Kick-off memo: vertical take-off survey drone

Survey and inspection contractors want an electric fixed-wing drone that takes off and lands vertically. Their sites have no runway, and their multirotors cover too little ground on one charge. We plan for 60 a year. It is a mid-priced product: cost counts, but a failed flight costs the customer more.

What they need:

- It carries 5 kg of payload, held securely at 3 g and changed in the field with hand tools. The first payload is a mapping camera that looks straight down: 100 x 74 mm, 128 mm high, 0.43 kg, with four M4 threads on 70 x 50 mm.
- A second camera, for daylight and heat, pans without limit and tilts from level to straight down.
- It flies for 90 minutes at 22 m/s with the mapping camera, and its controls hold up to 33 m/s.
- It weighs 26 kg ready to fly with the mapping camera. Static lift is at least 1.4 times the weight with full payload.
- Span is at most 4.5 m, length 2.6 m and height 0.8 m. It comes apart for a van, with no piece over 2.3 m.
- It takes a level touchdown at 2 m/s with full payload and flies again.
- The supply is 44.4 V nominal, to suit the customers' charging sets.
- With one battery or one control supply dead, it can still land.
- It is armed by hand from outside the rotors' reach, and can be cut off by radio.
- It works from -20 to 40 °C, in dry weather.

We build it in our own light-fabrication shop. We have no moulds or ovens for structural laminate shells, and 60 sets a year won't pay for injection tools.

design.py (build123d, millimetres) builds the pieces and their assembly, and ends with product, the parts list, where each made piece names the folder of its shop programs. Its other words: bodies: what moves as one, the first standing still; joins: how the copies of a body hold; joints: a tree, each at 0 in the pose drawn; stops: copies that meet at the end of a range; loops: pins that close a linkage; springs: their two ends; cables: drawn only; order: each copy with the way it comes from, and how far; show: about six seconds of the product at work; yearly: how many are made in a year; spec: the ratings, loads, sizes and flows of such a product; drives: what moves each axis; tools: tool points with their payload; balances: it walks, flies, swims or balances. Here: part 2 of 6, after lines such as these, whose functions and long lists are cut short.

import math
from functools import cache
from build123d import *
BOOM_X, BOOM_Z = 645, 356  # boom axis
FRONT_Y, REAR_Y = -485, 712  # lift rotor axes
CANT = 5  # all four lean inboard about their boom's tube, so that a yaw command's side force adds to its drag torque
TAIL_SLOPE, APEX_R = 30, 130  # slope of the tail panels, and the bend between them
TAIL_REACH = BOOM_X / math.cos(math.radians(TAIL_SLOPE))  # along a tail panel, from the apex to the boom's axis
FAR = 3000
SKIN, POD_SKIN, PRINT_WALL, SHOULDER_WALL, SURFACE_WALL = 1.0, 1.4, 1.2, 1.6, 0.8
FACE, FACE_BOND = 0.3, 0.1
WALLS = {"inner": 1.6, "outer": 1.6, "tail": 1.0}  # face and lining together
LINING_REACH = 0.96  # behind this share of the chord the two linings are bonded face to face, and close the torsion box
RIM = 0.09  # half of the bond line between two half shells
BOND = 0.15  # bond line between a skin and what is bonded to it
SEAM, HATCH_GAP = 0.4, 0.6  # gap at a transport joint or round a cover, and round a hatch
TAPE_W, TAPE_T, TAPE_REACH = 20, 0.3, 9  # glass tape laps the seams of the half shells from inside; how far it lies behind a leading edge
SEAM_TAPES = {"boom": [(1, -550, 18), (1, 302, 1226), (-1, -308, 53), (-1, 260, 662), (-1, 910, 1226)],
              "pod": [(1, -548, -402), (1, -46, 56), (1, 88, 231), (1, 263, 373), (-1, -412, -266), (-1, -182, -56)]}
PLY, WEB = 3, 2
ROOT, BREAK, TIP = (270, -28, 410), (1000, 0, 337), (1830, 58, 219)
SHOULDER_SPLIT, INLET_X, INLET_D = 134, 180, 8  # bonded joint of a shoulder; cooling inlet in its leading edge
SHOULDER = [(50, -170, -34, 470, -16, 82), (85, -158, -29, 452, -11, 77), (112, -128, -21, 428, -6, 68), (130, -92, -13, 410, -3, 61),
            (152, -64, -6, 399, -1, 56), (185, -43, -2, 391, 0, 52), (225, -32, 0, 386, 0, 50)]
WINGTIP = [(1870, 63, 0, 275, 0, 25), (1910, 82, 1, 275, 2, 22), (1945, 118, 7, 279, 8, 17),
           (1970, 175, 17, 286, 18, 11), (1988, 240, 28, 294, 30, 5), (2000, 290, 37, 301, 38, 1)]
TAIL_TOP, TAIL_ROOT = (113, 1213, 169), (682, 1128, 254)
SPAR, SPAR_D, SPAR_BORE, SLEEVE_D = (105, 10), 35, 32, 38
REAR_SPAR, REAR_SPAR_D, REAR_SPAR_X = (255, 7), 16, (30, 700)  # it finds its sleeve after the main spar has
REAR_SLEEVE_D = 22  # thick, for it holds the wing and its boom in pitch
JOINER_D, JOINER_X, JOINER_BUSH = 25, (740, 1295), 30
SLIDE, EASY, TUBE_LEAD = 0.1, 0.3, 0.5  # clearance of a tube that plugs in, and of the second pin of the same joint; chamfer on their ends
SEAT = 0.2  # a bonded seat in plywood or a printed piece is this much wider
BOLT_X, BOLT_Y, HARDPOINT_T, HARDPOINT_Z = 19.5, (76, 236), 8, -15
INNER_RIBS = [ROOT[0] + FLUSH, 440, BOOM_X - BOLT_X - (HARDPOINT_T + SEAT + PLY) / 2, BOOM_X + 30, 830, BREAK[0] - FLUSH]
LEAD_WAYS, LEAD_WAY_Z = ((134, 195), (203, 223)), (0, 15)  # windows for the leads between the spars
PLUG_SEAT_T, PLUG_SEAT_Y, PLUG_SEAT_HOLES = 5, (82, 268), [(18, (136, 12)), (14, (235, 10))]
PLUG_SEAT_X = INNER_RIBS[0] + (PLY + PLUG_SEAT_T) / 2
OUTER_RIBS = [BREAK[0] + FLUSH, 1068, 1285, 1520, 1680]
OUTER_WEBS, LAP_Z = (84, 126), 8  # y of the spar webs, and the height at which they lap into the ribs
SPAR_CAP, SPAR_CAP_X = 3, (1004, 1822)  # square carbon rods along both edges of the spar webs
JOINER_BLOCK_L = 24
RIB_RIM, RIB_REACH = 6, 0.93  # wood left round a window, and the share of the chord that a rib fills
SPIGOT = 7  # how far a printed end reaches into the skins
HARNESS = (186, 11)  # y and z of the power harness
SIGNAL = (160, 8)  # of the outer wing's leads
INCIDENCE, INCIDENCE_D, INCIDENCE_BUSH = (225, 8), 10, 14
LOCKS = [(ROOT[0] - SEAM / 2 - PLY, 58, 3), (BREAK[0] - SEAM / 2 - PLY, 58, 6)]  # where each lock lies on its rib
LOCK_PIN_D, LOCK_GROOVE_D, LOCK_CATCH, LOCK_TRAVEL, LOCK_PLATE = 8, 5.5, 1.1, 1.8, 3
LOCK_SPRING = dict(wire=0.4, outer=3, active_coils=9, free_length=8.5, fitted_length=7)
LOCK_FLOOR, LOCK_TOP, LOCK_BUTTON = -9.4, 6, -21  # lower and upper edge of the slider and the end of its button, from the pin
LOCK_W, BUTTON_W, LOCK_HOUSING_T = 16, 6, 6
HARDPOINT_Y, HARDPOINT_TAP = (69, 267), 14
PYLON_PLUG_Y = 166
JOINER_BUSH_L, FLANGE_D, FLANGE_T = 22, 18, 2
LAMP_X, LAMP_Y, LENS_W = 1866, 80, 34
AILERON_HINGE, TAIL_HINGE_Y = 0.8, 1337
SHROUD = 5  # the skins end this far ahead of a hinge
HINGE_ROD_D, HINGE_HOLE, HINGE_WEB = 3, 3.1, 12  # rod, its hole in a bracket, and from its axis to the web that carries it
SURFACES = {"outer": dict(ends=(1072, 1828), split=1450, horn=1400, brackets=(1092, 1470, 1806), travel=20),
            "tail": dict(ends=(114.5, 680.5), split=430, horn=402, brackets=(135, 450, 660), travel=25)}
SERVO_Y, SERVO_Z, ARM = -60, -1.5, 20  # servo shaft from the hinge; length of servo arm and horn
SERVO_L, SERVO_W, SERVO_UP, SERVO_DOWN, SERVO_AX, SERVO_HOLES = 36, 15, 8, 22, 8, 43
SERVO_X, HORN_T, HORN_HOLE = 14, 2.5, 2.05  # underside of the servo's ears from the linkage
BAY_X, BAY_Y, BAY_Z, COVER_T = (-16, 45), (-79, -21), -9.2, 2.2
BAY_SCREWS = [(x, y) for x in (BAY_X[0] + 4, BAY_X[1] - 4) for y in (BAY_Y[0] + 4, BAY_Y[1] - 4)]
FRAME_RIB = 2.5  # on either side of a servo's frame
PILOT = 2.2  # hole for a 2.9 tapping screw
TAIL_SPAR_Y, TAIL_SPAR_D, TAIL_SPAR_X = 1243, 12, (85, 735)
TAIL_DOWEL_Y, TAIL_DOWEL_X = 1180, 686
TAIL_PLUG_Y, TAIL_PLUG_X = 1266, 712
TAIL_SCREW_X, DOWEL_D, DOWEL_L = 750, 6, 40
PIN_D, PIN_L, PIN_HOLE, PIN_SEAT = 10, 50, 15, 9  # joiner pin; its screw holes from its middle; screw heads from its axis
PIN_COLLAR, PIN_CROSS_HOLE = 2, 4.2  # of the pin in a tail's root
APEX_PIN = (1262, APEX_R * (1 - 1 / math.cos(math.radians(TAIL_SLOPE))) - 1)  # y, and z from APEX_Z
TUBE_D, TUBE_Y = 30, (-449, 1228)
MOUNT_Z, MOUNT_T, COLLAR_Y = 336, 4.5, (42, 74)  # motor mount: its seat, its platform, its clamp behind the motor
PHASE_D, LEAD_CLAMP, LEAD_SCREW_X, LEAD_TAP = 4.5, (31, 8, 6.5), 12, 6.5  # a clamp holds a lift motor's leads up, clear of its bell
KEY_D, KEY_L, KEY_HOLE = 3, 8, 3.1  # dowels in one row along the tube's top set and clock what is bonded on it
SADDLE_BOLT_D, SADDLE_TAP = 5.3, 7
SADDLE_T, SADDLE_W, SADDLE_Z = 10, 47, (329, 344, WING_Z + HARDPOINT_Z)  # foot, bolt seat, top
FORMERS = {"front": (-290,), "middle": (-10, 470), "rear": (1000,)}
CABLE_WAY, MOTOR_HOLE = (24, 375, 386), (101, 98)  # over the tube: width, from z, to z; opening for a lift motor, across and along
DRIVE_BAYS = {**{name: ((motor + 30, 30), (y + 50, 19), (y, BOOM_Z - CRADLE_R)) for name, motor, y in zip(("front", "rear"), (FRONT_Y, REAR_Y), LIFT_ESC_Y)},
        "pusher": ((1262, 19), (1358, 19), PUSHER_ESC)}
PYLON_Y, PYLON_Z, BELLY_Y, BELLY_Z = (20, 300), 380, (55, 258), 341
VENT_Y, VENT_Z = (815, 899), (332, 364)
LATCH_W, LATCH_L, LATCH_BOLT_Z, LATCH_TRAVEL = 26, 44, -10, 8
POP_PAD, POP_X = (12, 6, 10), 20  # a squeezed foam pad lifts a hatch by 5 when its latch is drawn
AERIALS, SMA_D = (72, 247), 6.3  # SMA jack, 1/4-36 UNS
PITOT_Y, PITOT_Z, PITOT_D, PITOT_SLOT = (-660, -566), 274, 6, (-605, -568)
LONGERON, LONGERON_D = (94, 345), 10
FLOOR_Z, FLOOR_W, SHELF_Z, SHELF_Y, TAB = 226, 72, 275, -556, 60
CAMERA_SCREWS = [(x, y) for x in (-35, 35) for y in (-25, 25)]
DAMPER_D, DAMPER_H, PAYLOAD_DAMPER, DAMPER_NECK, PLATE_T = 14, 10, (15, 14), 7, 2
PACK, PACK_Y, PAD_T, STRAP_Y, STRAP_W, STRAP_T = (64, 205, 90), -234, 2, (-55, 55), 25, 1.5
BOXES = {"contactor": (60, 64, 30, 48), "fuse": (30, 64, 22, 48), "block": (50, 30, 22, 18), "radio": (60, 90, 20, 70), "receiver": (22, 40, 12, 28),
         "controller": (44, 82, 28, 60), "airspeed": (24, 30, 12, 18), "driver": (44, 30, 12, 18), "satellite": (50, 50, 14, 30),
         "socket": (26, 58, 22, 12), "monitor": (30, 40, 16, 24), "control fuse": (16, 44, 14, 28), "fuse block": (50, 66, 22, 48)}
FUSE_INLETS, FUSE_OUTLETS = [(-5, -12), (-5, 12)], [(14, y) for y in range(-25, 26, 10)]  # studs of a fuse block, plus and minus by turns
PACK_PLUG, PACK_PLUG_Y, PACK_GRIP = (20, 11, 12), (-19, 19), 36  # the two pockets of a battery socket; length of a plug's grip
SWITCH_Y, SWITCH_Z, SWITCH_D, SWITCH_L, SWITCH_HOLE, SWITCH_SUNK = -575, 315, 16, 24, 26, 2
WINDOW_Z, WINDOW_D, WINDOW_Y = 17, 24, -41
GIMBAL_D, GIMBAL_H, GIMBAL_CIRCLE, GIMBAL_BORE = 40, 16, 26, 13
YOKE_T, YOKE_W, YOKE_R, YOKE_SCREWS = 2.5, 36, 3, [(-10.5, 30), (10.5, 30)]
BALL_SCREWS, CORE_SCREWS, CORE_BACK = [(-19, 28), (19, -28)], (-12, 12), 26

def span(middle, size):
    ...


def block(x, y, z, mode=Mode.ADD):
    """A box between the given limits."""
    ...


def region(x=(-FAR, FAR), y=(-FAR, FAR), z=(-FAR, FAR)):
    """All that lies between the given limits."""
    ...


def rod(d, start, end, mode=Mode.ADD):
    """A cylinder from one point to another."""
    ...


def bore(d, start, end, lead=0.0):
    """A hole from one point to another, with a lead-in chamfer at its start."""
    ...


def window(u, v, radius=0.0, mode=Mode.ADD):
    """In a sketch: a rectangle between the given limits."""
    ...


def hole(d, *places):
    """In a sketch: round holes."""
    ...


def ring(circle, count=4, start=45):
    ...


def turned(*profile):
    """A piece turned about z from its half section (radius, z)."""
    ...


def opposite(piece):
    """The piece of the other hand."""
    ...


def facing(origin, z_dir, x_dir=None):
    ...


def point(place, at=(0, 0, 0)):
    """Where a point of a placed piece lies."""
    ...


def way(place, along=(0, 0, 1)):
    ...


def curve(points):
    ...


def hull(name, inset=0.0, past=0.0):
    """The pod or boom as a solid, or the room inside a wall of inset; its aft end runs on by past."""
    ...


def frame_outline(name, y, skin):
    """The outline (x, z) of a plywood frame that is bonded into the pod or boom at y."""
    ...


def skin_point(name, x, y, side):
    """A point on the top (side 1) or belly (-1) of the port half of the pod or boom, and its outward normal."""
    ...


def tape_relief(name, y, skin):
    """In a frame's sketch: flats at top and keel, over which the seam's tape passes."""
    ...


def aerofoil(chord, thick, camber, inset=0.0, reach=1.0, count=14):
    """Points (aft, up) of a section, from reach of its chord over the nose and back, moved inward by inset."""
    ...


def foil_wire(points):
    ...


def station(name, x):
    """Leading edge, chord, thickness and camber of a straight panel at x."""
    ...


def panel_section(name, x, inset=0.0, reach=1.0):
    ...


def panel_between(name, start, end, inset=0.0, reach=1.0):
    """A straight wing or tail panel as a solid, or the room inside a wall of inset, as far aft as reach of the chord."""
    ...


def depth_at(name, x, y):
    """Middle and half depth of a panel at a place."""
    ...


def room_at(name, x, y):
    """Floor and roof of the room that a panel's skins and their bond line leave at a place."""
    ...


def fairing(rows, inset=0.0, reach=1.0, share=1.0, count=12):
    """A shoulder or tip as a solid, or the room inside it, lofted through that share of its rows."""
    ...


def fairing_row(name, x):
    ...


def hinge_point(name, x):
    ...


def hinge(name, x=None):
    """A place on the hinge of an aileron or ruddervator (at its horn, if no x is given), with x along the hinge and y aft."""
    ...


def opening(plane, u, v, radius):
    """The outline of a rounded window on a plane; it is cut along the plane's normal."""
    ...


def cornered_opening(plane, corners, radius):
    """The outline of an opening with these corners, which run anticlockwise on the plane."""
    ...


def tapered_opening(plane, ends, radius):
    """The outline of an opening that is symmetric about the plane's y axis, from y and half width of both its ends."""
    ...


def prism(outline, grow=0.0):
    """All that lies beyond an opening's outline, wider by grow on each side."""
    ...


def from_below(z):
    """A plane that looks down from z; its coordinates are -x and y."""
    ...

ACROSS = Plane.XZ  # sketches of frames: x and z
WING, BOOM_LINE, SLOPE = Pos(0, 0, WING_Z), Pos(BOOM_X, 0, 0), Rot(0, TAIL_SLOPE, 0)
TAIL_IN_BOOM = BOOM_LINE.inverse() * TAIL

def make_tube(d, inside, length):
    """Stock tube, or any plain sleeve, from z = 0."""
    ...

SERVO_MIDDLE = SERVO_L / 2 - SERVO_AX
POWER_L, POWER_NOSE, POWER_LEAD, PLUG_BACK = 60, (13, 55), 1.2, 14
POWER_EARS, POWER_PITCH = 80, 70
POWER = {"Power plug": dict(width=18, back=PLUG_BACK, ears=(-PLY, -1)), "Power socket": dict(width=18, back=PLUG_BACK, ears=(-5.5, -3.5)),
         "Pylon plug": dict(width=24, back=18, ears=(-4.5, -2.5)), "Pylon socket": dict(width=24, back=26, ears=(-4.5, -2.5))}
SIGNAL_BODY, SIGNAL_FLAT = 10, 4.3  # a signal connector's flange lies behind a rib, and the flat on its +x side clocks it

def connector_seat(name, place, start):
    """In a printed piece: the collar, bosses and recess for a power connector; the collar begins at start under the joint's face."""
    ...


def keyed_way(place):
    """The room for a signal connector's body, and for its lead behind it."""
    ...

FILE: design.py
def make_arming_switch():
    """Its button lies deep in the bezel, so that nothing presses it by chance."""
    r = SWITCH_D / 2
    return turned((0, -SWITCH_L), (r, -SWITCH_L), (r, 0), (r + 1, 0), (r + 1, 2), (r, 3), (6, 3), (6, 1), (0, 1.4))


def make_aerial_socket():
    """SMA bulkhead jack with its nut and sealing washer."""
    r = SMA_D / 2
    with BuildPart() as socket:
        add(turned((0, -12), (r, -12), (r, 0), (7, 0), (7, 0.6), (r, 0.6), (r, 7), (2.3, 7), (2.3, 5), (0, 5)))
        with BuildSketch():
            RegularPolygon(4, 6, major_radius=False)
        extrude(amount=2.6)
    return socket.part


def make_pitot():
    length = PITOT_Y[1] - PITOT_Y[0]
    return turned((0.8, 0), (PITOT_D / 2, 0), (PITOT_D / 2, length - 6), (1.4, length), (0.8, length))


# A latch lies under z = 0, and its bolt points to +y.
def make_latch_case():
    with BuildPart() as case:
        with BuildSketch():
            RectangleRounded(LATCH_W + 4, LATCH_L + 3, 5)
        extrude(amount=1)
        with BuildSketch():
            RectangleRounded(LATCH_W, LATCH_L, 4)
        extrude(amount=-15)
        block(span(0, 8.2), (-12, LATCH_L / 2), span(LATCH_BOLT_Z, 3.2), Mode.SUBTRACT)
        block(span(0, 14.2), (-4.1 - LATCH_TRAVEL, 10.1), (LATCH_BOLT_Z, 1), Mode.SUBTRACT)
    return case.part


def make_latch_bolt():
    with BuildPart() as bolt:
        block(span(0, 8), (-4, LATCH_L / 2 + LATCH_TRAVEL + 1), span(LATCH_BOLT_Z, 3))
        chamfer(bolt.edges().group_by(Axis.Y)[-1].sort_by(Axis.Z)[-1], 2)
        block(span(0, 14), (-4, 10), (LATCH_BOLT_Z + 0.1, 2))  # thumb slide
    return bolt.part


def box_holes(kind):
    return [(0, y) for y in span(0, BOXES[kind][3])]


def make_box(kind):
    """A bought box of electronics, with two tapped holes underneath and its sockets or terminals."""
    width, length, height, _ = BOXES[kind]
    with BuildPart() as box:
        with BuildSketch():
            Circle(width / 2) if kind == "satellite" else RectangleRounded(width, length, 3)
        extrude(amount=height)
        chamfer(box.edges().group_by(Axis.Z)[-1], 1.5)
        if kind == "socket":
            for y in PACK_PLUG_Y:
                block(span(0, PACK_PLUG[0]), span(y, PACK_PLUG[1]), (0, PACK_PLUG[2]), Mode.SUBTRACT)
        elif kind == "fuse block":
            for d, rise, studs in ((10, 10, FUSE_INLETS), (7, 4, FUSE_OUTLETS)):
                for x, y in studs:
                    rod(d, (x, y, height), (x, y, height + rise))
        elif kind in ("contactor", "fuse", "control fuse", "monitor", "block"):  # screw terminals
            for x, y in [(x, 0) for x in (-16, 0, 16)] if kind == "block" else [(0, y) for y in span(0, length - 20)]:
                rod(10, (x, y, height), (x, y, height + 4))
        elif kind != "satellite":
            for end in span(0, length):
                block(span(0, 0.6 * width), span(end, 4), (3, 8), Mode.SUBTRACT)
        if kind == "radio":
            with BuildSketch(Plane.XY.offset(height)):
                with GridLocations(6, 0, 8, 1):
                    Rectangle(3, length - 12)
            extrude(amount=-3, mode=Mode.SUBTRACT)
        for x, y in box_holes(kind):
            bore(3, (x, y, 0), (x, y, 7))
    return box.part


def make_battery_pack():
    with BuildPart() as pack:
        Box(*PACK, align=(Align.CENTER, Align.CENTER, Align.MIN))
        fillet(pack.edges().filter_by(Axis.Y), 4)
    return pack.part


def make_battery_plug():
    """On a pack's leads; z = 0 is the socket's face."""
    width, length, depth = PACK_PLUG
    with BuildPart() as plug:
        with BuildSketch():
            RectangleRounded(width + 2, length + 2, 2)
        extrude(amount=PACK_GRIP)
        with Locations(*((0, y, PACK_GRIP - 12) for y in span(0, length + 2))):  # ribs for finger and thumb
            with Locations(*((0, 0, 4 * k) for k in range(-2, 3))):
                Box(width - 4, 1.6, 2, mode=Mode.SUBTRACT)
        block(span(0, width - 0.1), span(0, length - 0.1), (0.5 - depth, 0))
        chamfer(plug.edges().group_by(Axis.Z)[0], 0.8)
    return plug.part


def make_strap():
    """A hook-and-loop strap over the packs; each end goes round a longeron, within a finger's reach of the hatch, and back on itself."""
    (x, z), r, top = LONGERON, LONGERON_D / 2, FLOOR_Z + PLY + PAD_T + 2 * PACK[2]
    corners = Wire.make_polygon([(-x, z), (x, z), (PACK[0] - 4, top - r), (4 - PACK[0], top - r)])
    with BuildPart() as strap:
        with BuildSketch(ACROSS):
            add(Face(corners.offset_2d(r + STRAP_T)))
            add(Face(corners.offset_2d(r)), mode=Mode.SUBTRACT)
            window((-x, x), (0, z), mode=Mode.SUBTRACT)
            with Locations((-x, z), (x, z)):
                Circle(r + STRAP_T)
                Circle(r, mode=Mode.SUBTRACT)
        extrude(amount=STRAP_W / 2, both=True)
    return strap.part


def make_pop_pad():
    """As its hatch squeezes it."""
    with BuildPart() as pad:
        Box(*POP_PAD, align=(Align.CENTER, Align.CENTER, Align.MIN))
    return pad.part


def make_mapping_camera():
    """It hangs under z = 0."""
    with BuildPart() as camera:
        with BuildSketch():
            RectangleRounded(100, 74, 6)
        extrude(amount=-55)
        add(turned((0, -50), (33, -50), (33, -75), (30, -77), (30, -128), (25, -128), (22, -122), (0, -122)))
        for x, y in CAMERA_SCREWS:
            bore(4, (x, y, 0), (x, y, -8))
    return camera.part


# A gimbal motor's stator stands on z = 0; its rotor ends at GIMBAL_H.
def make_gimbal_stator():
    inside, r = GIMBAL_BORE / 2, GIMBAL_D / 2
    with BuildPart() as stator:
        add(turned((inside + 1.8, 0), (r, 0), (r, 4.5), (r - 3.5, 4.5), (r - 3.5, 11), (inside + 1.05, 11), (inside + 1.05, 2), (inside + 1.8, 2)))
        for x, y in ring(GIMBAL_CIRCLE):
            bore(2.5, (x, y, 0), (x, y, 4.5))
    return stator.part


def make_gimbal_rotor():
    inside, r = GIMBAL_BORE / 2, GIMBAL_D / 2
    with BuildPart() as rotor:
        add(turned((inside, 0.9), (inside + 1.6, 0.9), (inside + 1.6, 1.9), (inside + 1, 1.9), (inside + 1, 11.1), (r - 3.2, 11.1), (r - 3.2, 5), (r, 5),
                   (r, GIMBAL_H), (inside, GIMBAL_H)))
        for x, y in ring(GIMBAL_CIRCLE):
            bore(2.5, (x, y, GIMBAL_H), (x, y, GIMBAL_H - 4.5))
    return rotor.part


def make_bearing_ring(outer):
    """6800: 10 x 19 x 5."""
    return turned((6.5, 0.3), (8.2, 0.3), (8.2, 0), (9.5, 0), (9.5, 5), (8.2, 5), (8.2, 4.7), (6.5, 4.7)) if outer else make_tube(12.9, 10, 5)


SLIP_FLANGE, SLIP_SHAFT, SLIP_FLAT = 1, 5, 1.8  # the pan motor's screws hold the slip ring's flange, and a flat on its shaft turns with the yoke


def make_slip_ring_case():
    r = GIMBAL_CIRCLE / 2 + 3
    with BuildPart() as case:
        add(turned((0, 6), (6.2, 6), (6.2, SLIP_FLANGE), (r, SLIP_FLANGE), (r, 0), (6.2, 0), (6.2, -12), (2.55, -12), (2.55, -9), (3.1, -9), (3.1, -2), (0, -2)))
        for x, y in ring(GIMBAL_CIRCLE):
            bore(2.7, (x, y, 0), (x, y, SLIP_FLANGE))
    return case.part


def make_slip_ring_rotor():
    r, yoke = SLIP_SHAFT / 2, -PLATE_T - GIMBAL_H
    with BuildPart() as rotor:
        add(turned((0, -2.1), (3, -2.1), (3, -8.9), (r, -8.9), (r, yoke - YOKE_T), (0, yoke - YOKE_T)))
        block(span(0, SLIP_SHAFT), (SLIP_FLAT, r), (yoke - YOKE_T, yoke), Mode.SUBTRACT)
    return rotor.part


def make_camera_core():
    """Daylight and thermal camera with their inertial sensor, about the ball's centre."""
    with BuildPart() as core:
        with BuildSketch(ACROSS.offset(-CORE_BACK)):
            RectangleRounded(28, 60, 6)
        extrude(amount=CORE_BACK + 20)
        for z in (-WINDOW_Z, WINDOW_Z):
            rod(WINDOW_D - 4, (0, -20, z), (0, WINDOW_Y + 5, z))
        for z in CORE_SCREWS:
            bore(3, (0, CORE_BACK, z), (0, CORE_BACK - 7, z))
    return core.part


# ================================================================ wing and tail panels (port side; z from the chord plane)
SKIN_ENDS = {"inner": (ROOT[0] + SEAM / 2, BREAK[0] - SEAM / 2), "outer": (BREAK[0] + SEAM / 2, TIP[0]), "tail": (TAIL_TOP[0], TAIL_ROOT[0])}
SPAR_SEAT, REAR_SPAR_SEAT, JOINER_SEAT = SPAR_D - SLIDE + SEAT, REAR_SPAR_D - EASY + SEAT, JOINER_D - SLIDE + SEAT
LOCK_PLACES = [facing(at, (-1, 0, 0), (0, -1, 0)) for at in LOCKS]  # z inboard, y up


def skin_openings(name, side):
    """What is cut out of an upper (side 1) or lower (-1) skin."""
    plane, outlines = Plane.XY.offset(-100), []
    if name == "outer":
        edge = [(x, hinge_point(name, x).Y - SHROUD) for x in (SURFACES[name]["ends"][0] - 2, TIP[0] + 10)]
        outlines.append(cornered_opening(plane, [*edge, *((x, y + 90) for x, y in edge[::-1])], 2))
    if side < 0 and name == "inner":
        outlines.append(opening(plane, span(BOOM_X, 2 * BOLT_X + HARDPOINT_T + 2 * SEAM), (HARDPOINT_Y[0] - 2, HARDPOINT_Y[1] + 2), 2))
        outlines.append(opening(plane, span(LOCKS[1][0] - 1.6, 5), span(LOCKS[1][1], BUTTON_W + 2.4), 2))
    elif side < 0:
        at, along = point(hinge(name)), way(hinge(name), (1, 0, 0))
        outlines.append(opening(Plane((at.X, at.Y, -100), (along.X, along.Y, 0)), (BAY_X[0] - SEAM, BAY_X[1] + SEAM), (BAY_Y[0] - SEAM, BAY_Y[1] + SEAM), 4))
    return outlines


def skin_layer(name, side, outer, inner, reach):
    """What lies between two depths under the upper (side 1) or lower surface of a panel; the room inside ends at reach of the chord."""
    start, end = SKIN_ENDS[name]
    with BuildPart() as layer:
        add(panel_between(name, start, end, outer))
        add(panel_between(name, start - 1, end + 1, inner, reach), mode=Mode.SUBTRACT)
        add(region(y=(-FAR, TAIL_HINGE_Y - SHROUD), z=(side * RIM, side * FAR)), mode=Mode.INTERSECT)
        for outline in skin_openings(name, side):
            add(prism(outline), mode=Mode.SUBTRACT)
    return layer.part


@cache
def make_skin(name, side):
    """The face of a skin, open at the trailing edge."""
    with BuildPart() as face:
        add(skin_layer(name, side, 0, FACE, 1.005))
        # A slit, which the paint fills, joins each opening underneath to an edge, so that its two sides can be rolled
        for x, y, _ in (outline.center() for outline in skin_openings(name, side)[name == "outer":]):
            at_end = x > SKIN_ENDS[name][1] - 10
            block((x, FAR) if at_end else span(x, FACE), span(y, FACE) if at_end else (y, FAR), (-FAR, 0), Mode.SUBTRACT)
    return face.part


@cache
def make_lining(name, side):
    return skin_layer(name, side, FACE + FACE_BOND, WALLS[name], LINING_REACH)


NOSE_TAPES = {"inner": (INNER_RIBS[0] + PLY, INNER_RIBS[-1] - PLY), "outer": (OUTER_RIBS[0] + PLY, TIP[0] - SPIGOT - 1),
              "tail": (TAIL_TOP[0] + SPIGOT + 1, TAIL_ROOT[0] - SPIGOT - 1)}


@cache
def make_nose_tape(name):
    """It is laid in the lower skin's leading edge, and the upper skin is closed on it."""
    start, end = NOSE_TAPES[name]
    with BuildPart() as tape:
        for x in (start, end):
            nose, chord, *sizes = station(name, x)
            outer, inner = [[Vector(x, nose + p.X, p.Y) for p in aerofoil(chord, *sizes, inset, (TAPE_REACH + inset) / chord, 6)]
                            for inset in (WALLS[name] + BOND, WALLS[name] + BOND + TAPE_T)]
            add(Face(Wire([curve(outer), Edge.make_line(outer[-1], inner[-1]), curve(inner[::-1]), Edge.make_line(inner[0], outer[0])])))
        loft(ruled=True)
    return tape.part


def rib_outline(name, x):
    """In a sketch (y, z): the section that fits between the skins at both faces of a rib, and leaves room for the tape."""
    narrow = x - PLY / 2 if name == "tail" else x + PLY / 2
    add(Face(foil_wire([Vector(p.Y, p.Z) for p in panel_section(name, narrow, WALLS[name] + BOND, RIB_REACH)])))
    if NOSE_TAPES[name][0] < x < NOSE_TAPES[name][1]:
        window((-FAR, station(name, narrow)[0] + TAPE_REACH + 2), (-40, 40), mode=Mode.SUBTRACT)


def rib_window(name, x, start, end, rim=RIB_RIM, mode=Mode.SUBTRACT):
    """In a rib's sketch: a slot that lightens it and passes the cables."""
    (a, above), (b, behind) = depth_at(name, x, start), depth_at(name, x, end)
    low, high = max(a - above, b - behind) + rim, min(a + above, b + behind) - rim
    window((start, end), (low, high), min(high - low, end - start) / 2 - 1, mode)


def keyed_hole(y, z):
    """In a rib's sketch: the hole for a signal connector, with its flat upward."""
    hole(SIGNAL_BODY + SEAT, (y, z))
    window(span(y, SIGNAL_BODY), (z + SIGNAL_FLAT + SEAT / 2, z + SIGNAL_BODY / 2 + 1))


def make_inner_rib(x):
    nose, *_ = station("inner", x)
    with BuildPart() as rib:
        with BuildSketch():
            rib_outline("inner", x)
            if x == INNER_RIBS[-1]:
                hole(JOINER_BUSH + SEAT, SPAR)
                hole(LOCK_PIN_D + SEAT, LOCKS[1][1:])
                keyed_hole(*SIGNAL)
                hole(INCIDENCE_BUSH + SEAT, INCIDENCE)
            else:
                hole(SPAR_SEAT, SPAR)
            if x < REAR_SPAR_X[1]:
                hole(REAR_SPAR_SEAT, REAR_SPAR)
            if x == INNER_RIBS[0]:
                hole(LOCK_PIN_D + SEAT, LOCKS[0][1:])
                window(span(HARNESS[0], POWER_EARS + SEAT), span(HARNESS[1], POWER["Power plug"]["width"] + SEAT), 3, Mode.SUBTRACT)
            elif x != INNER_RIBS[-1]:
                rib_window("inner", x, nose + 25, SPAR[0] - 28)
                for y in LEAD_WAYS if x in INNER_RIBS[2:4] else [(SPAR[0] + 28, REAR_SPAR[0] - 20)]:
                    window(y, LEAD_WAY_Z, 6, Mode.SUBTRACT)
        extrude(amount=PLY / 2, both=True)
    return rib.part


PLUG_SEAT_SCREWS = [(y, HARNESS[1]) for y in span(HARNESS[0], POWER_PITCH)]


def make_plug_seat():
    """Bonded on both spars, behind the root rib and to both skins: it carries the boom's torque past the power plug, and takes the plug's screws."""
    with BuildPart() as seat:
        with BuildSketch():
            rib_outline("inner", PLUG_SEAT_X + (PLUG_SEAT_T - PLY) / 2)
            window(PLUG_SEAT_Y, (-40, 40), mode=Mode.INTERSECT)
            hole(SPAR_SEAT, SPAR)
            hole(REAR_SPAR_SEAT, REAR_SPAR)
            window(span(HARNESS[0], POWER_L + SEAT), span(HARNESS[1], POWER["Power plug"]["width"] + SEAT), 3, Mode.SUBTRACT)
            hole(3, *PLUG_SEAT_SCREWS)
            for d, at in PLUG_SEAT_HOLES:
                hole(d, at)
        extrude(amount=PLUG_SEAT_T / 2, both=True)
    return seat.part


SPAR_CAPS = [(y + inward * (WEB + SEAT + SPAR_CAP) / 2, side) for y, inward in zip(OUTER_WEBS, (1, -1)) for side in (-1, 1)]  # y; lower (-1) or upper


@cache
def spar_cap_ends(y, side):
    """A cap runs straight, just inside the skin at both ends."""
    return [Vector(x, y, side * (min(side * room_at("outer", x, edge)[side > 0] for edge in span(y, SPAR_CAP)) - SPAR_CAP / 2 - 0.3)) for x in SPAR_CAP_X]


def make_outer_rib(x):
    web = hinge_point("outer", x + PLY / 2).Y - HINGE_WEB - WEB
    with BuildPart() as rib:
        with BuildSketch():
            rib_outline("outer", x)
            if x < JOINER_X[1]:
                hole(JOINER_SEAT, SPAR)
            else:
                rib_window("outer", x, OUTER_WEBS[0] + 7, OUTER_WEBS[1] - 7)
            if x == OUTER_RIBS[0]:
                hole(LOCK_PIN_D + SEAT, LOCKS[1][1:])
                keyed_hole(*SIGNAL)
                hole(INCIDENCE_D - EASY + SEAT, INCIDENCE)
            else:
                rib_window("outer", x, OUTER_WEBS[1] + 10, web - 22)
                for y in OUTER_WEBS:
                    window(span(y, WEB + SEAT), (LAP_Z, 40), mode=Mode.SUBTRACT)
                for y, side in SPAR_CAPS:
                    start, end = spar_cap_ends(y, side)
                    z = start.Z + (end.Z - start.Z) * (x - start.X) / (end.X - start.X)
                    window(span(y, SPAR_CAP + SEAT), (z - side * (SPAR_CAP + SEAT) / 2, side * 40), mode=Mode.SUBTRACT)
            if x > SURFACES["outer"]["ends"][0]:
                window((web - 0.05, FAR), (-40, 40), mode=Mode.SUBTRACT)
        extrude(amount=PLY / 2, both=True)
    return rib.part


def make_tail_rib(x):
    web = TAIL_HINGE_Y - HINGE_WEB - WEB
    with BuildPart() as rib:
        with BuildSketch():
            rib_outline("tail", x)
            hole(TAIL_SPAR_D + SEAT, (TAIL_SPAR_Y, 0))
            rib_window("tail", x, TAIL_SPAR_Y + 13, web - 30)
            window((web - 0.05, FAR), (-40, 40), mode=Mode.SUBTRACT)
        extrude(amount=PLY / 2, both=True)
    return rib.part


def web_outline(name, place, start, end):
    """In a sketch (x, z of the place): a web that stands between the skins from start to end."""
    floor, roof = [], []
    for x in [start + (end - start) * k / 6 for k in range(7)]:
        faces = [point(place, (x, y, 0)) for y in span(0, WEB)]
        lows, highs = zip(*[[z - at.Z for z in room_at(name, at.X, at.Y)] for at in faces])
        floor.append((x, max(lows)))
        roof.append((x, min(highs)))
    Polygon(*floor, *roof[::-1], align=None)


def make_spar_web(y):
    with BuildPart() as web:
        with BuildSketch():
            web_outline("outer", Pos(0, y, 0), OUTER_RIBS[0] + PLY / 2, TIP[0] - SPIGOT - BOND)
            for x in OUTER_RIBS[1:]:
                window(span(x, PLY + SEAT), (-40, LAP_Z), mode=Mode.SUBTRACT)
        extrude(amount=WEB / 2, both=True)
    return web.part


def make_joiner_block():
    """Bonded on the joiner between the spar webs, one at either end of its length in the outer wing."""
    front, rear = OUTER_WEBS[0] + (WEB + SEAT) / 2, OUTER_WEBS[1] - (WEB + SEAT) / 2
    with BuildPart() as joiner:
        with BuildSketch():
            window((front, rear), (-4, 17), 1)
            window(span(SPAR[0], 24), (-7, 0), 2)
            with Locations(SPAR):
                Circle(JOINER_SEAT / 2 + 1.6)
            hole(JOINER_SEAT, SPAR)
        extrude(amount=JOINER_BLOCK_L / 2, both=True)
    return joiner.part


def hinge_web_place(name):
    return hinge(name) * Pos(0, -HINGE_WEB - WEB / 2, 0)


def make_hinge_web(name):
    start = OUTER_RIBS[1] + PLY / 2 + 0.8 if name == "outer" else TAIL_TOP[0] + SPIGOT + BOND
    ends = [(x - SURFACES[name]["horn"]) / way(hinge(name), (1, 0, 0)).X for x in (start, SKIN_ENDS[name][1] - SPIGOT - BOND)]
    with BuildPart() as web:
        with BuildSketch():
            web_outline(name, hinge_web_place(name), *ends)
        extrude(amount=WEB / 2, both=True)
    return web.part


HARDPOINT_WINDOWS = [((front - 2, rear + 2), (-8, 16), 6) for front, rear in LEAD_WAYS]


@cache
def make_hardpoint():
    """It is slid onto both spars and bonded; a boom hangs from the two M5 holes in its lower edge."""
    front, rear = HARDPOINT_Y
    with BuildPart() as hardpoint:
        with BuildSketch() as outline:
            Polygon((front, HARDPOINT_Z), (rear, HARDPOINT_Z), (rear, 16.5), (SPAR[0] + 18, 30.5), (SPAR[0] - 12, 30.5), (front, 22), align=None)
            fillet(outline.vertices(), 3)
            hole(SPAR_SEAT, SPAR)
            hole(REAR_SPAR_SEAT, REAR_SPAR)
            for sizes in HARDPOINT_WINDOWS:
                window(*sizes, Mode.SUBTRACT)
        extrude(amount=HARDPOINT_T / 2, both=True)
        for y in BOLT_Y:
            bore(5, (y, HARDPOINT_Z, 0), (y, HARDPOINT_Z + HARDPOINT_TAP + 3, 0))
    return hardpoint.part


def make_socket_plate():
    """It spaces the hardpoints, and its saddle sets it on the main spar; z = 0 is the face of the boom's joint."""
    x, y, z = span(0, 2 * BOLT_X - HARDPOINT_T - SEAT), SPAR[0] - PYLON_PLUG_Y, SPAR[1] - HARDPOINT_Z
    with BuildPart() as plate:
        block(x, (y, POWER_EARS / 2 + 5), (0, PLY))
        block(x, span(y, 22), (0, z - 13))
        bore(SPAR_SEAT, (x[0], y, z), (x[1], y, z))
        connector_seat("Pylon socket", Rot(0, 180, 0), 0)
    return plate.part


# Pins and bushes: z = 0 is the face of the rib at the joint, and +z points inboard.
def make_joiner_bush():
    inside, outside, spigot = JOINER_D / 2, (SPAR_BORE - SLIDE) / 2, JOINER_BUSH / 2
    return turned((inside + 1, 0), (spigot, 0), (spigot, PLY), (outside, PLY), (outside, JOINER_BUSH_L - 0.5), (outside - 0.5, JOINER_BUSH_L),
                  (inside, JOINER_BUSH_L), (inside, 1))


def make_incidence_pin():
    r, back = (INCIDENCE_D - EASY) / 2, -PLY - FLANGE_T
    return turned((0, back), (FLANGE_D / 2, back), (FLANGE_D / 2, -PLY), (r, -PLY), (r, 22), (r - 2, 26), (0, 26))


def make_incidence_bush():
    inside, r = INCIDENCE_D / 2, INCIDENCE_BUSH / 2
    return turned((inside + 0.5, 0), (r, 0), (r, PLY), (FLANGE_D / 2, PLY), (FLANGE_D / 2, PLY + FLANGE_T), (r, PLY + FLANGE_T), (r, 14), (inside, 14), (inside, 0.5))


# A wing lock: z = 0 is the inboard face of the rib that the slider lies on, the pin is z, and y is up.
def make_lock_pin():
    """Its cone lifts the slider, which drops into the groove."""
    r, groove, rib, head = LOCK_PIN_D / 2, LOCK_GROOVE_D / 2, -2 * PLY - SEAM, LOCK_PLATE + 0.25
    return turned((0, rib - FLANGE_T), (FLANGE_D / 2, rib - FLANGE_T), (FLANGE_D / 2, rib), (r, rib), (r, -0.1), (groove, -0.1), (groove, head), (r, head),
                  (r, head + 2), (1.5, head + 8), (0, head + 8))


def make_lock_slider():
    top = LOCK_PIN_D / 2 - LOCK_CATCH
    with BuildPart() as slider:
        with BuildSketch(Plane.XY.offset(0.1)):
            window(span(0, LOCK_W), (LOCK_FLOOR, LOCK_TOP), 2)
            window(span(0, BUTTON_W), (LOCK_BUTTON, 0), 2)
            with Locations((0, top - 4.6)):
                SlotOverall(9.2, LOCK_PIN_D + 0.4, rotation=90, mode=Mode.SUBTRACT)
        extrude(amount=LOCK_PLATE)
    return slider.part


LOCK_SEAT, LOCK_HOLE, LOCK_DEPTH, LOCK_CORNER = LOCK_TOP + LOCK_SPRING["fitted_length"], LOCK_PIN_D + 0.5, LOCK_PLATE + 0.2, 1.6
LOCK_OUTLINE = span(0, LOCK_W + 6), (LOCK_FLOOR - 2.5, LOCK_SEAT + 2), 3
LOCK_POCKETS = {"slider": (span(0, LOCK_W + 0.2), (LOCK_FLOOR, LOCK_TOP + LOCK_TRAVEL)), "button": (span(0, BUTTON_W + 0.3), (LOCK_FLOOR - 6, LOCK_FLOOR + 3)),
                "spring": (span(0, LOCK_SPRING["outer"] + 0.3), (LOCK_TOP - 1, LOCK_SEAT - 0.5)), "seat": (span(0, 7), (LOCK_SEAT - 3.3, LOCK_SEAT))}


def make_lock_housing():
    with BuildPart() as housing:
        with BuildSketch():
            window(*LOCK_OUTLINE)
            hole(LOCK_HOLE, (0, 0))
        extrude(amount=LOCK_HOUSING_T)
        with BuildSketch():
            for pocket in LOCK_POCKETS.values():
                window(*pocket, LOCK_CORNER)
        extrude(amount=LOCK_DEPTH, mode=Mode.SUBTRACT)
    return housing.part


def make_lock_spring():
    return make_tube(LOCK_SPRING["outer"], LOCK_SPRING["outer"] - 2 * LOCK_SPRING["wire"], LOCK_SPRING["fitted_length"])

# ---------------------------------------------------------------- printed ends of the panels
@cache
def shoulder():
    """The whole port shoulder, from the pod's skin to the root joint."""
    end = ROOT[0] - SEAM / 2
    rows, wall = [*SHOULDER, fairing_row("inner", end)], Plane.YZ.offset(end)
    with BuildPart() as whole:
        add(fairing(rows))
        room = fairing(rows, SHOULDER_WALL, 0.95) & region(x=(0, end - PLY), y=(-80, FAR))  # its thin nose is solid
        add(room - region(y=span(SHOULDER_SPLIT, 2 * SHOULDER_WALL)), mode=Mode.SUBTRACT)
        add(WING.inverse() * hull("pod", -BOND), mode=Mode.SUBTRACT)
        with BuildSketch(wall):
            for d, at in ((SLEEVE_D, SPAR), (REAR_SLEEVE_D, REAR_SPAR), (LOCK_PIN_D, LOCKS[0][1:])):
                with Locations(at):
                    Circle((d + SEAT) / 2)
        extrude(amount=-PLY, mode=Mode.SUBTRACT)
        connector_seat("Power socket", facing((end, *HARNESS), (1, 0, 0), (0, 0, 1)), 1)
        block(span(LOCKS[0][0] - 1.8, 3.6), span(LOCKS[0][1], BUTTON_W + 1), (-40, 0), Mode.SUBTRACT)
        bore(INLET_D, (INLET_X, -80, -2), (INLET_X, -30, -2))
        bore(20, (INLET_X, SHOULDER_SPLIT - 5, 10), (INLET_X, SHOULDER_SPLIT + 5, 10))  # the air passes on into the pod
    return whole.part


@cache
def make_shoulder(aft):
    with BuildPart() as half:
        add(shoulder())
        add(region(y=(SHOULDER_SPLIT + aft * RIM, aft * FAR)), mode=Mode.INTERSECT)
    return half.part


def spigot(name, start, end):
    """What a printed end has between the skins, as far aft as the hinge web."""
    return panel_between(name, start, end, WALLS[name] + BOND, RIB_REACH) & region(y=(-FAR, hinge_point(name, end).Y - HINGE_WEB))


def spigot_windows(name, start, end, *spans):
    """The slots through a spigot that lighten it and let the powder out."""
    with BuildPart() as slots:
        with BuildSketch(Plane.YZ.offset(start)):
            for y in spans:
                rib_window(name, (start + end) / 2, *y, WALLS[name] + 1.8, Mode.ADD)
        extrude(amount=end - start)
    return slots.part


TIP_ROWS = [fairing_row("outer", TIP[0] + BOND), *WINGTIP]
LAMP = facing((LAMP_X, LAMP_Y, 2), (0, -1, 0))


@cache
def make_tip():
    with BuildPart() as tip:
        add(fairing(TIP_ROWS))
        add(spigot("outer", TIP[0] - SPIGOT, TIP[0] + 1))
        room = fairing(TIP_ROWS, PRINT_WALL + 0.3, 0.85, 0.5) & region(x=(TIP[0] + 2, FAR))
        add(room - region(span(LAMP_X, LENS_W + 4), (0, LAMP_Y + 3)), mode=Mode.SUBTRACT)
        add(spigot_windows("outer", TIP[0] - SPIGOT, TIP[0] + 3, (88, 122), (130, 175), (178, 215)), mode=Mode.SUBTRACT)
        block(span(LAMP_X, LENS_W), (0, LAMP_Y), (-30, 30), Mode.SUBTRACT)
        bore(8 + SEAT, point(LAMP), point(LAMP, (0, 0, -11)))
    return tip.part


@cache
def make_lens():
    with BuildPart() as lens:
        add(fairing(TIP_ROWS))
        block(span(LAMP_X, LENS_W - 2 * BOND), (0, LAMP_Y - BOND), (-30, 30), Mode.INTERSECT)
        add(LAMP * turned((0, 0), (5.3, 0), (5.3, 1.3), (3.7, 3), (3.6, 4.5), (0, 8.5)), mode=Mode.SUBTRACT)
    return lens.part


def apex_body(start, end, inset=0.0, reach=1.0):
    """The port half of the tail's bend, from start in the bend to end on the straight panel."""
    slope = math.radians(TAIL_SLOPE)
    tangent, centre = APEX_R * math.tan(slope), -APEX_R / math.cos(slope)
    first = tangent - APEX_R * slope + start
    wires = []
    for x in [first + (end - first) * k / 8 for k in range(9)]:
        angle = TAIL_SLOPE - math.degrees(max(tangent - x, 0) / APEX_R)
        place = Pos(0, 0, centre) * Rot(0, angle, 0) * Pos(max(x - tangent, 0) - x, 0, APEX_R)
        wires.append(foil_wire([point(place, p) for p in panel_section("tail", x, inset, reach)]))
    return Solid.make_loft(wires)


def on_slope(x, y, z=0):
    return point(SLOPE, (x, y, z))


@cache
def make_apex():
    """Half of the bend at the top of the tail; the halves meet on a joiner pin."""
    end, (y, z) = TAIL_TOP[0], APEX_PIN
    with BuildPart() as apex:
        add(apex_body(SEAM / 2, end - BOND))
        add(SLOPE * spigot("tail", end - 1, end + SPIGOT))
        add(apex_body(3, end - 2, PRINT_WALL, 0.88), mode=Mode.SUBTRACT)
        add(SLOPE * spigot_windows("tail", end - 3, end + SPIGOT, (1254, 1286), (1289, 1320)), mode=Mode.SUBTRACT)
        rod(TAIL_SPAR_D + 3, on_slope(TAIL_SPAR_X[0] - 2, TAIL_SPAR_Y), on_slope(end - 1, TAIL_SPAR_Y))
        rod(PIN_D + 4.4, (2, y, z), (PIN_L / 2 + 3, y, z))
        rod(12, (PIN_HOLE, y, z - PIN_SEAT), (PIN_HOLE, y, z))
        bore(TAIL_SPAR_D + SEAT, on_slope(end + SPIGOT, TAIL_SPAR_Y), on_slope(TAIL_SPAR_X[0], TAIL_SPAR_Y))
        bore(PIN_D + SEAT, (0, y, z), (PIN_L / 2 + 0.5, y, z), 0.5)
        bore(4.4, (PIN_HOLE, y, z - PIN_SEAT), (PIN_HOLE, y, z))
    return apex.part


def make_joiner_pin():
    """It joins the tail halves at the apex, with an M4 screw through either end."""
    r, end = (PIN_D - SLIDE) / 2, PIN_L / 2
    with BuildPart() as pin:
        add(turned((0, -end), (r - 1, -end), (r, 1 - end), (r, end - 1), (r - 1, end), (0, end)))
        for z in (-PIN_HOLE, PIN_HOLE):
            bore(4, (-PIN_D, 0, z), (PIN_D, 0, z))
    return pin.part


PIN_CROSS_Z = TAIL_SCREW_X - TAIL_SPAR_X[1]


def make_tail_pin():
    """It is bonded into the tail spar as far as its collar, at z = 0, with its cross hole set on the master gauge."""
    r, end, collar = (PIN_D - SLIDE) / 2, PIN_L / 2, (TAIL_SPAR_D - SLIDE) / 2
    with BuildPart() as pin:
        add(turned((0, -end), (r - 1, -end), (r, 1 - end), (r, 0), (collar, 0), (collar, PIN_COLLAR - 0.5), (collar - 0.5, PIN_COLLAR), (r, PIN_COLLAR),
                   (r, end - 1), (r - 1, end), (0, end)))
        bore(PIN_CROSS_HOLE, (-PIN_D, 0, PIN_CROSS_Z), (PIN_D, 0, PIN_CROSS_Z))
    return pin.part


TAIL_PLUG, TAIL_SOCKET = (facing((x, TAIL_PLUG_Y, 0), (out, 0, 0), (0, 0, 1)) for x, out in ((TAIL_PLUG_X - SEAM, 1), (TAIL_PLUG_X, -1)))


@cache
def make_tail_root():
    """The fairing between a tail panel and its boom."""
    start = TAIL_ROOT[0]
    boom = TAIL_IN_BOOM.inverse() * hull("boom", -SEAM)
    with BuildPart() as root:
        add(panel_between("tail", start + BOND, start + 50))
        add(spigot("tail", start - SPIGOT, start + 1))
        add(panel_between("tail", start + 2, start + 22, PRINT_WALL, 0.9), mode=Mode.SUBTRACT)
        add(spigot_windows("tail", start - SPIGOT, start + 3, (1148, 1172), (1188, 1233), (1253, 1286), (1289, 1320)), mode=Mode.SUBTRACT)
        rod(TAIL_SPAR_D + 4, (start + 1, TAIL_SPAR_Y, 0), (start + 23, TAIL_SPAR_Y, 0))
        rod(DOWEL_D + 5, (start + 1, TAIL_DOWEL_Y, 0), (start + 23, TAIL_DOWEL_Y, 0))
        add(boom, mode=Mode.SUBTRACT)
        bore(TAIL_SPAR_D + SEAT, (start - SPIGOT, TAIL_SPAR_Y, 0), (start + 50, TAIL_SPAR_Y, 0))
        bore(DOWEL_D + SEAT, (TAIL_DOWEL_X, TAIL_DOWEL_Y, 0), (start + 50, TAIL_DOWEL_Y, 0))
        add(keyed_way(TAIL_PLUG), mode=Mode.SUBTRACT)
        bore(SIGNAL_BODY + 4.6, (TAIL_PLUG_X - SEAM - PLY - 2, TAIL_PLUG_Y, 0), (start + 50, TAIL_PLUG_Y, 0))
    return root.part


# ---------------------------------------------------------------- ailerons and ruddervators
def surface_between(name, start, end, inset=0.0):
    """A length of a control surface with its round nose, or the room inside it."""
    wires = []
    for x in (start, end):
        at, (nose, chord, *_) = hinge_point(name, x), station(name, x)
        tail = nose + chord - (9 if inset else 0)
        rows = [(y, *depth_at(name, x, y)) for y in (at.Y, (at.Y + tail) / 2, tail)]
        upper, lower = [[Vector(x, y, mid + side * (half - inset)) for y, mid, half in rows] for side in (1, -1)]
        front = at - Vector(0, rows[0][2] - inset, 0)
        wires.append(Wire([Edge.make_three_point_arc(lower[0], front, upper[0]), curve(upper), Edge.make_line(upper[-1], lower[-1]), curve(lower[::-1])]))
    return Solid.make_loft(wires, True)


HORN_ROOT = (5, 24, 0.9)  # its tab in the surface: from y, to y, top


@cache
def make_surface(name, outboard):
    """One of the two lengths of an aileron or ruddervator: hollow, with a solid block at each end, bracket and horn."""
    sizes = SURFACES[name]
    middle = sizes["split"]
    start, end = (middle + RIM, sizes["ends"][1]) if outboard else (sizes["ends"][0], middle - RIM)
    blocks = sorted(x for x in (*sizes["brackets"], sizes["horn"]) if start < x < end)
    walls = [start + 2, *(edge for x in blocks for edge in span(x, 10)), end - 2]
    with BuildPart() as surface:
        add(surface_between(name, start, end))
        for room in zip(walls[::2], walls[1::2]):
            add(surface_between(name, *room, SURFACE_WALL), mode=Mode.SUBTRACT)
        for d, y in ((HINGE_ROD_D + SEAT, 0), (4, 10)):  # hinge rod, and the way out for the powder
            bore(d, point(hinge(name, start), (-5, y, 0)), point(hinge(name, end), (5, y, 0)))
        for x in blocks:
            with Locations(hinge(name, x)):
                if x == sizes["horn"]:
                    block(span(0, HORN_T + SEAT), (HORN_ROOT[0] - 0.1, HORN_ROOT[1] + 0.1), (-20, HORN_ROOT[2] + 0.1), Mode.SUBTRACT)
                else:
                    block(span(0, 3.6), (-20, 5.5), (-20, 20), Mode.SUBTRACT)
    return surface.part


def hinge_rod_length(name):
    return round(SURFACES[name]["ends"][1] - SURFACES[name]["ends"][0] - 2)


@cache
def make_hinge_bracket():
    with BuildPart() as bracket:
        block(span(0, 16), (BOND - HINGE_WEB, 2 - HINGE_WEB), span(0, 8))
        with BuildSketch(Plane.YZ):
            window((1 - HINGE_WEB, 0), span(0, 7))
            Circle(3.5)
            hole(HINGE_HOLE, (0, 0))
        extrude(amount=1.5, both=True)
    return bracket.part


def make_horn():
    front, rear, top = HORN_ROOT
    with BuildPart() as horn:
        with BuildSketch():
            Polygon((front, top), (front, -8), (-2.2, 2.3 - ARM), (1.8, -2.6 - ARM), (rear, -6), (rear, top), align=None)
            with Locations((0, -ARM)):
                Circle(3.3)
            hole(HORN_HOLE, (0, -ARM))
        extrude(amount=HORN_T / 2, both=True)
    return horn.part


SERVO_SCREWS = span(SERVO_Y + SERVO_MIDDLE, SERVO_HOLES)


@cache
def make_servo_frame(name):
    """A ring under the upper skin, between two ribs that are bonded to both skins, the spar and the hinge web; the cover with its servo is screwed to it."""
    x, here = SURFACES[name]["horn"], hinge(name).inverse()
    front = OUTER_WEBS[1] + WEB / 2 + BOND if name == "outer" else TAIL_SPAR_Y + 2
    bay = [(low - SEAM, high + SEAM) for low, high in (BAY_X, BAY_Y)]
    with BuildPart() as frame:
        for edge in bay[0]:
            block(span(edge, FRAME_RIB), (-FAR, -HINGE_WEB - WEB - BOND), (-30, 30))
        block(*bay, (-30, BAY_Z), Mode.SUBTRACT)
        add(here * region(y=(front, FAR)), mode=Mode.INTERSECT)
        if name == "outer":  # the leads of servo and lamp pass
            with BuildSketch(Plane.YZ):
                window((BAY_Y[0] - 36, BAY_Y[0] - 6), (-4, 10), 6)
        else:  # the ribs are seated on the spar
            with BuildSketch(Plane.YZ):
                window(span(TAIL_SPAR_Y - TAIL_HINGE_Y, TAIL_SPAR_D + SEAT), (-(TAIL_SPAR_D + SEAT) / 2, 40), TAIL_SPAR_D / 2)
        extrude(amount=60, both=True, mode=Mode.SUBTRACT)
        with BuildSketch() as plan:
            window(BAY_X, BAY_Y, 3.5)
            window((BAY_X[0] + 8, BAY_X[1] - 8), (BAY_Y[0] + 2.5, BAY_Y[1] - 2.5), 1, Mode.SUBTRACT)
            window((BAY_X[0] + 2.5, BAY_X[1] - 2.5), (BAY_Y[0] + 8, BAY_Y[1] - 8), 1, Mode.SUBTRACT)
        extrude(amount=30)
        add(here * panel_between(name, x - 60, x + 80, WALLS[name] + BOND, RIB_REACH), mode=Mode.INTERSECT)
        extrude(plan.sketch, amount=BAY_Z)
        for u, v in BAY_SCREWS:
            bore(PILOT, (u, v, BAY_Z), (u, v, BAY_Z + 9))
        block(span(BAY_X[1], 10), span(SERVO_Y + SERVO_MIDDLE, 6), (-30, SERVO_Z + 3), Mode.SUBTRACT)  # servo lead
    return frame.part


@cache
def make_servo_cover():
    """It carries the servo on two posts, and has the blister over its arm, open aft for the pushrod."""
    low = SERVO_Z - ARM - 6
    with BuildPart() as cover:
        with BuildSketch(Plane.YZ):
            window((BAY_Y[0] + 1, 20), (low, 20), 12)
        extrude(amount=7, both=True)
        fillet([edge for edge in cover.edges() if abs(edge.center().X) > 6], 3)
        add(region(y=BAY_Y, z=(-FAR, BAY_Z - 0.5)), mode=Mode.INTERSECT)
        with BuildSketch(Plane.XY.offset(BAY_Z)):
            window(BAY_X, BAY_Y, 3.5)
            hole(3.2, *BAY_SCREWS)
        extrude(amount=-COVER_T)
        block(span(0, 14), (BAY_Y[1] - 2, BAY_Y[1]), (low + 3, BAY_Z))
        with BuildSketch(Plane.YZ):
            window((BAY_Y[0] + 1 + PRINT_WALL, 20), (low + PRINT_WALL + 0.4, 20), 12)
        extrude(amount=5.5, both=True, mode=Mode.SUBTRACT)
        for y in SERVO_SCREWS:
            block((SERVO_X, SERVO_X + 9), span(y, SERVO_HOLES - SERVO_L - SEAT), (BAY_Z, SERVO_Z + 4))
            bore(PILOT, (SERVO_X, y, SERVO_Z), (SERVO_X + 9, y, SERVO_Z))
    return cover.part


# ================================================================ booms (the port one, about x = 0)
@cache
def hull_half(name, wall):
    """The +x half shell of the pod or a boom, as it comes off the mould."""
    with BuildPart() as half:
        add(hull(name))
        add(region(x=(RIM, FAR)), mode=Mode.INTERSECT)
        add(hull(name, wall, 1 if name == "boom" else 0), mode=Mode.SUBTRACT)
    return half.part


def make_seam_tape(name, k):
    """It is laid along the seam of one half of the pod or a boom, and the other half is closed on it."""
    (side, start, end), depth = SEAM_TAPES[name][k], (POD_SKIN if name == "pod" else SKIN) + BOND
    count, wires = math.ceil((end - start) / 10), []
    for y in [start + (end - start) * n / count for n in range(count + 1)]:
        half = [skin_point(name, TAPE_W / 2 * n / 3, y, side) for n in range(4)]
        outer, inner = [[Vector(p.X, y, p.Z - inset / normal.Z) for p, normal in half] for inset in (depth, depth + TAPE_T)]
        port = [*outer, *inner[::-1]]
        wires.append(Wire.make_polygon([*port, *(Vector(-p.X, y, p.Z) for p in port[-2:0:-1])]))
    with BuildPart() as tape:
        add(Solid.make_loft(wires))
    return tape.part


BESIDE = Plane.YZ.offset(-100)
VENT = opening(Plane.YZ.offset(10), VENT_Y, VENT_Z, 8)
PYLON_NOTCH, BELLY_NOTCH = opening(BESIDE, PYLON_Y, (PYLON_Z, 420), 4), opening(BESIDE, BELLY_Y, (300, BELLY_Z), 4)
DRIVE_OPENINGS = {name: tapered_opening(from_below(MOUNT_Z - 1), ends, 5) for name, (*ends, _) in DRIVE_BAYS.items()}
MOTOR_OPENINGS = [opening(from_below(MOUNT_Z - 6), span(0, MOTOR_HOLE[0]), span(y, MOTOR_HOLE[1]), MOTOR_HOLE[1] / 2 - 0.5) for y in (FRONT_Y, REAR_Y)]
BOOM_OPENINGS = [VENT, PYLON_NOTCH, BELLY_NOTCH, *MOTOR_OPENINGS, *DRIVE_OPENINGS.values()]


def at_tail(x, y, z=0):
    """A point of the tail panel as the boom sees it."""
    return point(TAIL_IN_BOOM, (x, y, z))


# Holes in the inboard half for the tail's spar, dowel, plug and screw: diameter, from outside, to inside
TAIL_HOLES = [*((d, at_tail(TAIL_REACH - 40, y), at_tail(TAIL_REACH - 20, y)) for d, y in ((13, TAIL_SPAR_Y), (7, TAIL_DOWEL_Y), (12, TAIL_PLUG_Y))),
              (9, at_tail(TAIL_SCREW_X, TAIL_SPAR_Y, -42), at_tail(TAIL_SCREW_X, TAIL_SPAR_Y, -22))]


@cache
def make_boom_outer_half():
    with BuildPart() as half:
        add(hull_half("boom", SKIN))
        add([prism(outline) for outline in BOOM_OPENINGS], mode=Mode.SUBTRACT)
    return half.part


@cache
def make_boom_inner_half():
    with BuildPart() as half:
        add(opposite(make_boom_outer_half()))
        for sizes in TAIL_HOLES:
            bore(*sizes)
    return half.part


SADDLE_WINDOW, TUBE_SEAT = (span(0, CABLE_WAY[0]), CABLE_WAY[1:], 5), TUBE_D + SEAT / 2
COLLAR_MIDDLE, MOUNT_BORE, MOUNT_HOLE = sum(COLLAR_Y) / 2, 24, 4.3
CAP_SHOULDER, CAP_TOP = 9, TUBE_D / 2 + 4  # of a mount's cap, from the tube's axis
CAP_KEY = ring(2 * CAP_TOP + 1, 1, 90 - CANT)[0]  # the mouth of its dowel's hole
LEAD_SCREWS = [(-LEAD_SCREW_X, 0), (LEAD_SCREW_X, 0)]
KEYS = {"saddle": (BOLT_Y, CABLE_WAY[1]), "cap": ([y + COLLAR_MIDDLE for y in (FRONT_Y, REAR_Y)], BOOM_Z + CAP_TOP),
        "tail": ([TUBE_Y[1] - 15], BOOM_Z + TUBE_D / 2 + 2.5)}  # y of the dowels, and z of their upper ends


def make_boom_tube():
    """It comes cut to length and drilled."""
    with BuildPart() as tube:
        add(make_tube(TUBE_D, TUBE_D - 3, TUBE_Y[1] - TUBE_Y[0]))
        for y in [y - TUBE_Y[0] for places, _ in KEYS.values() for y in places]:
            bore(KEY_HOLE, (0, 0, y), (TUBE_D, 0, y))
    return tube.part


def make_former(kind):
    with BuildPart() as former:
        with BuildSketch():
            add(frame_outline("boom", FORMERS[kind][0], SKIN))
            hole(TUBE_D + SEAT, (0, BOOM_Z))
            window(span(0, CABLE_WAY[0]), (CABLE_WAY[1], FAR), 3.5, Mode.SUBTRACT)
            tape_relief("boom", FORMERS[kind][0], SKIN)
        extrude(amount=PLY / 2, both=True)
    return former.part


def make_saddle():
    """Bonded on the boom tube; two M5 bolts draw it up to the wing, and its foot takes a screw of the belly cover."""
    foot, seat, top = SADDLE_Z
    with BuildPart() as saddle:
        with BuildSketch() as outline:
            window(span(0, SADDLE_W), (seat, top), 0.5)
            window(span(0, 23), (foot, seat + 1), 0.5)
            fillet([v for v in outline.vertices() if v.Y == seat and abs(v.X) < 12], 3.2)
            hole(TUBE_SEAT, (0, BOOM_Z))
            window(*SADDLE_WINDOW, Mode.SUBTRACT)
        extrude(amount=SADDLE_T / 2, both=True)
        for x in (-BOLT_X, BOLT_X):
            bore(SADDLE_BOLT_D, (x, seat, 0), (x, top, 0))
        bore(3, (0, foot, 0), (0, foot + SADDLE_TAP + 2, 0))
        bore(KEY_HOLE, (0, top, 0), (0, BOOM_Z, 0))
    return saddle.part
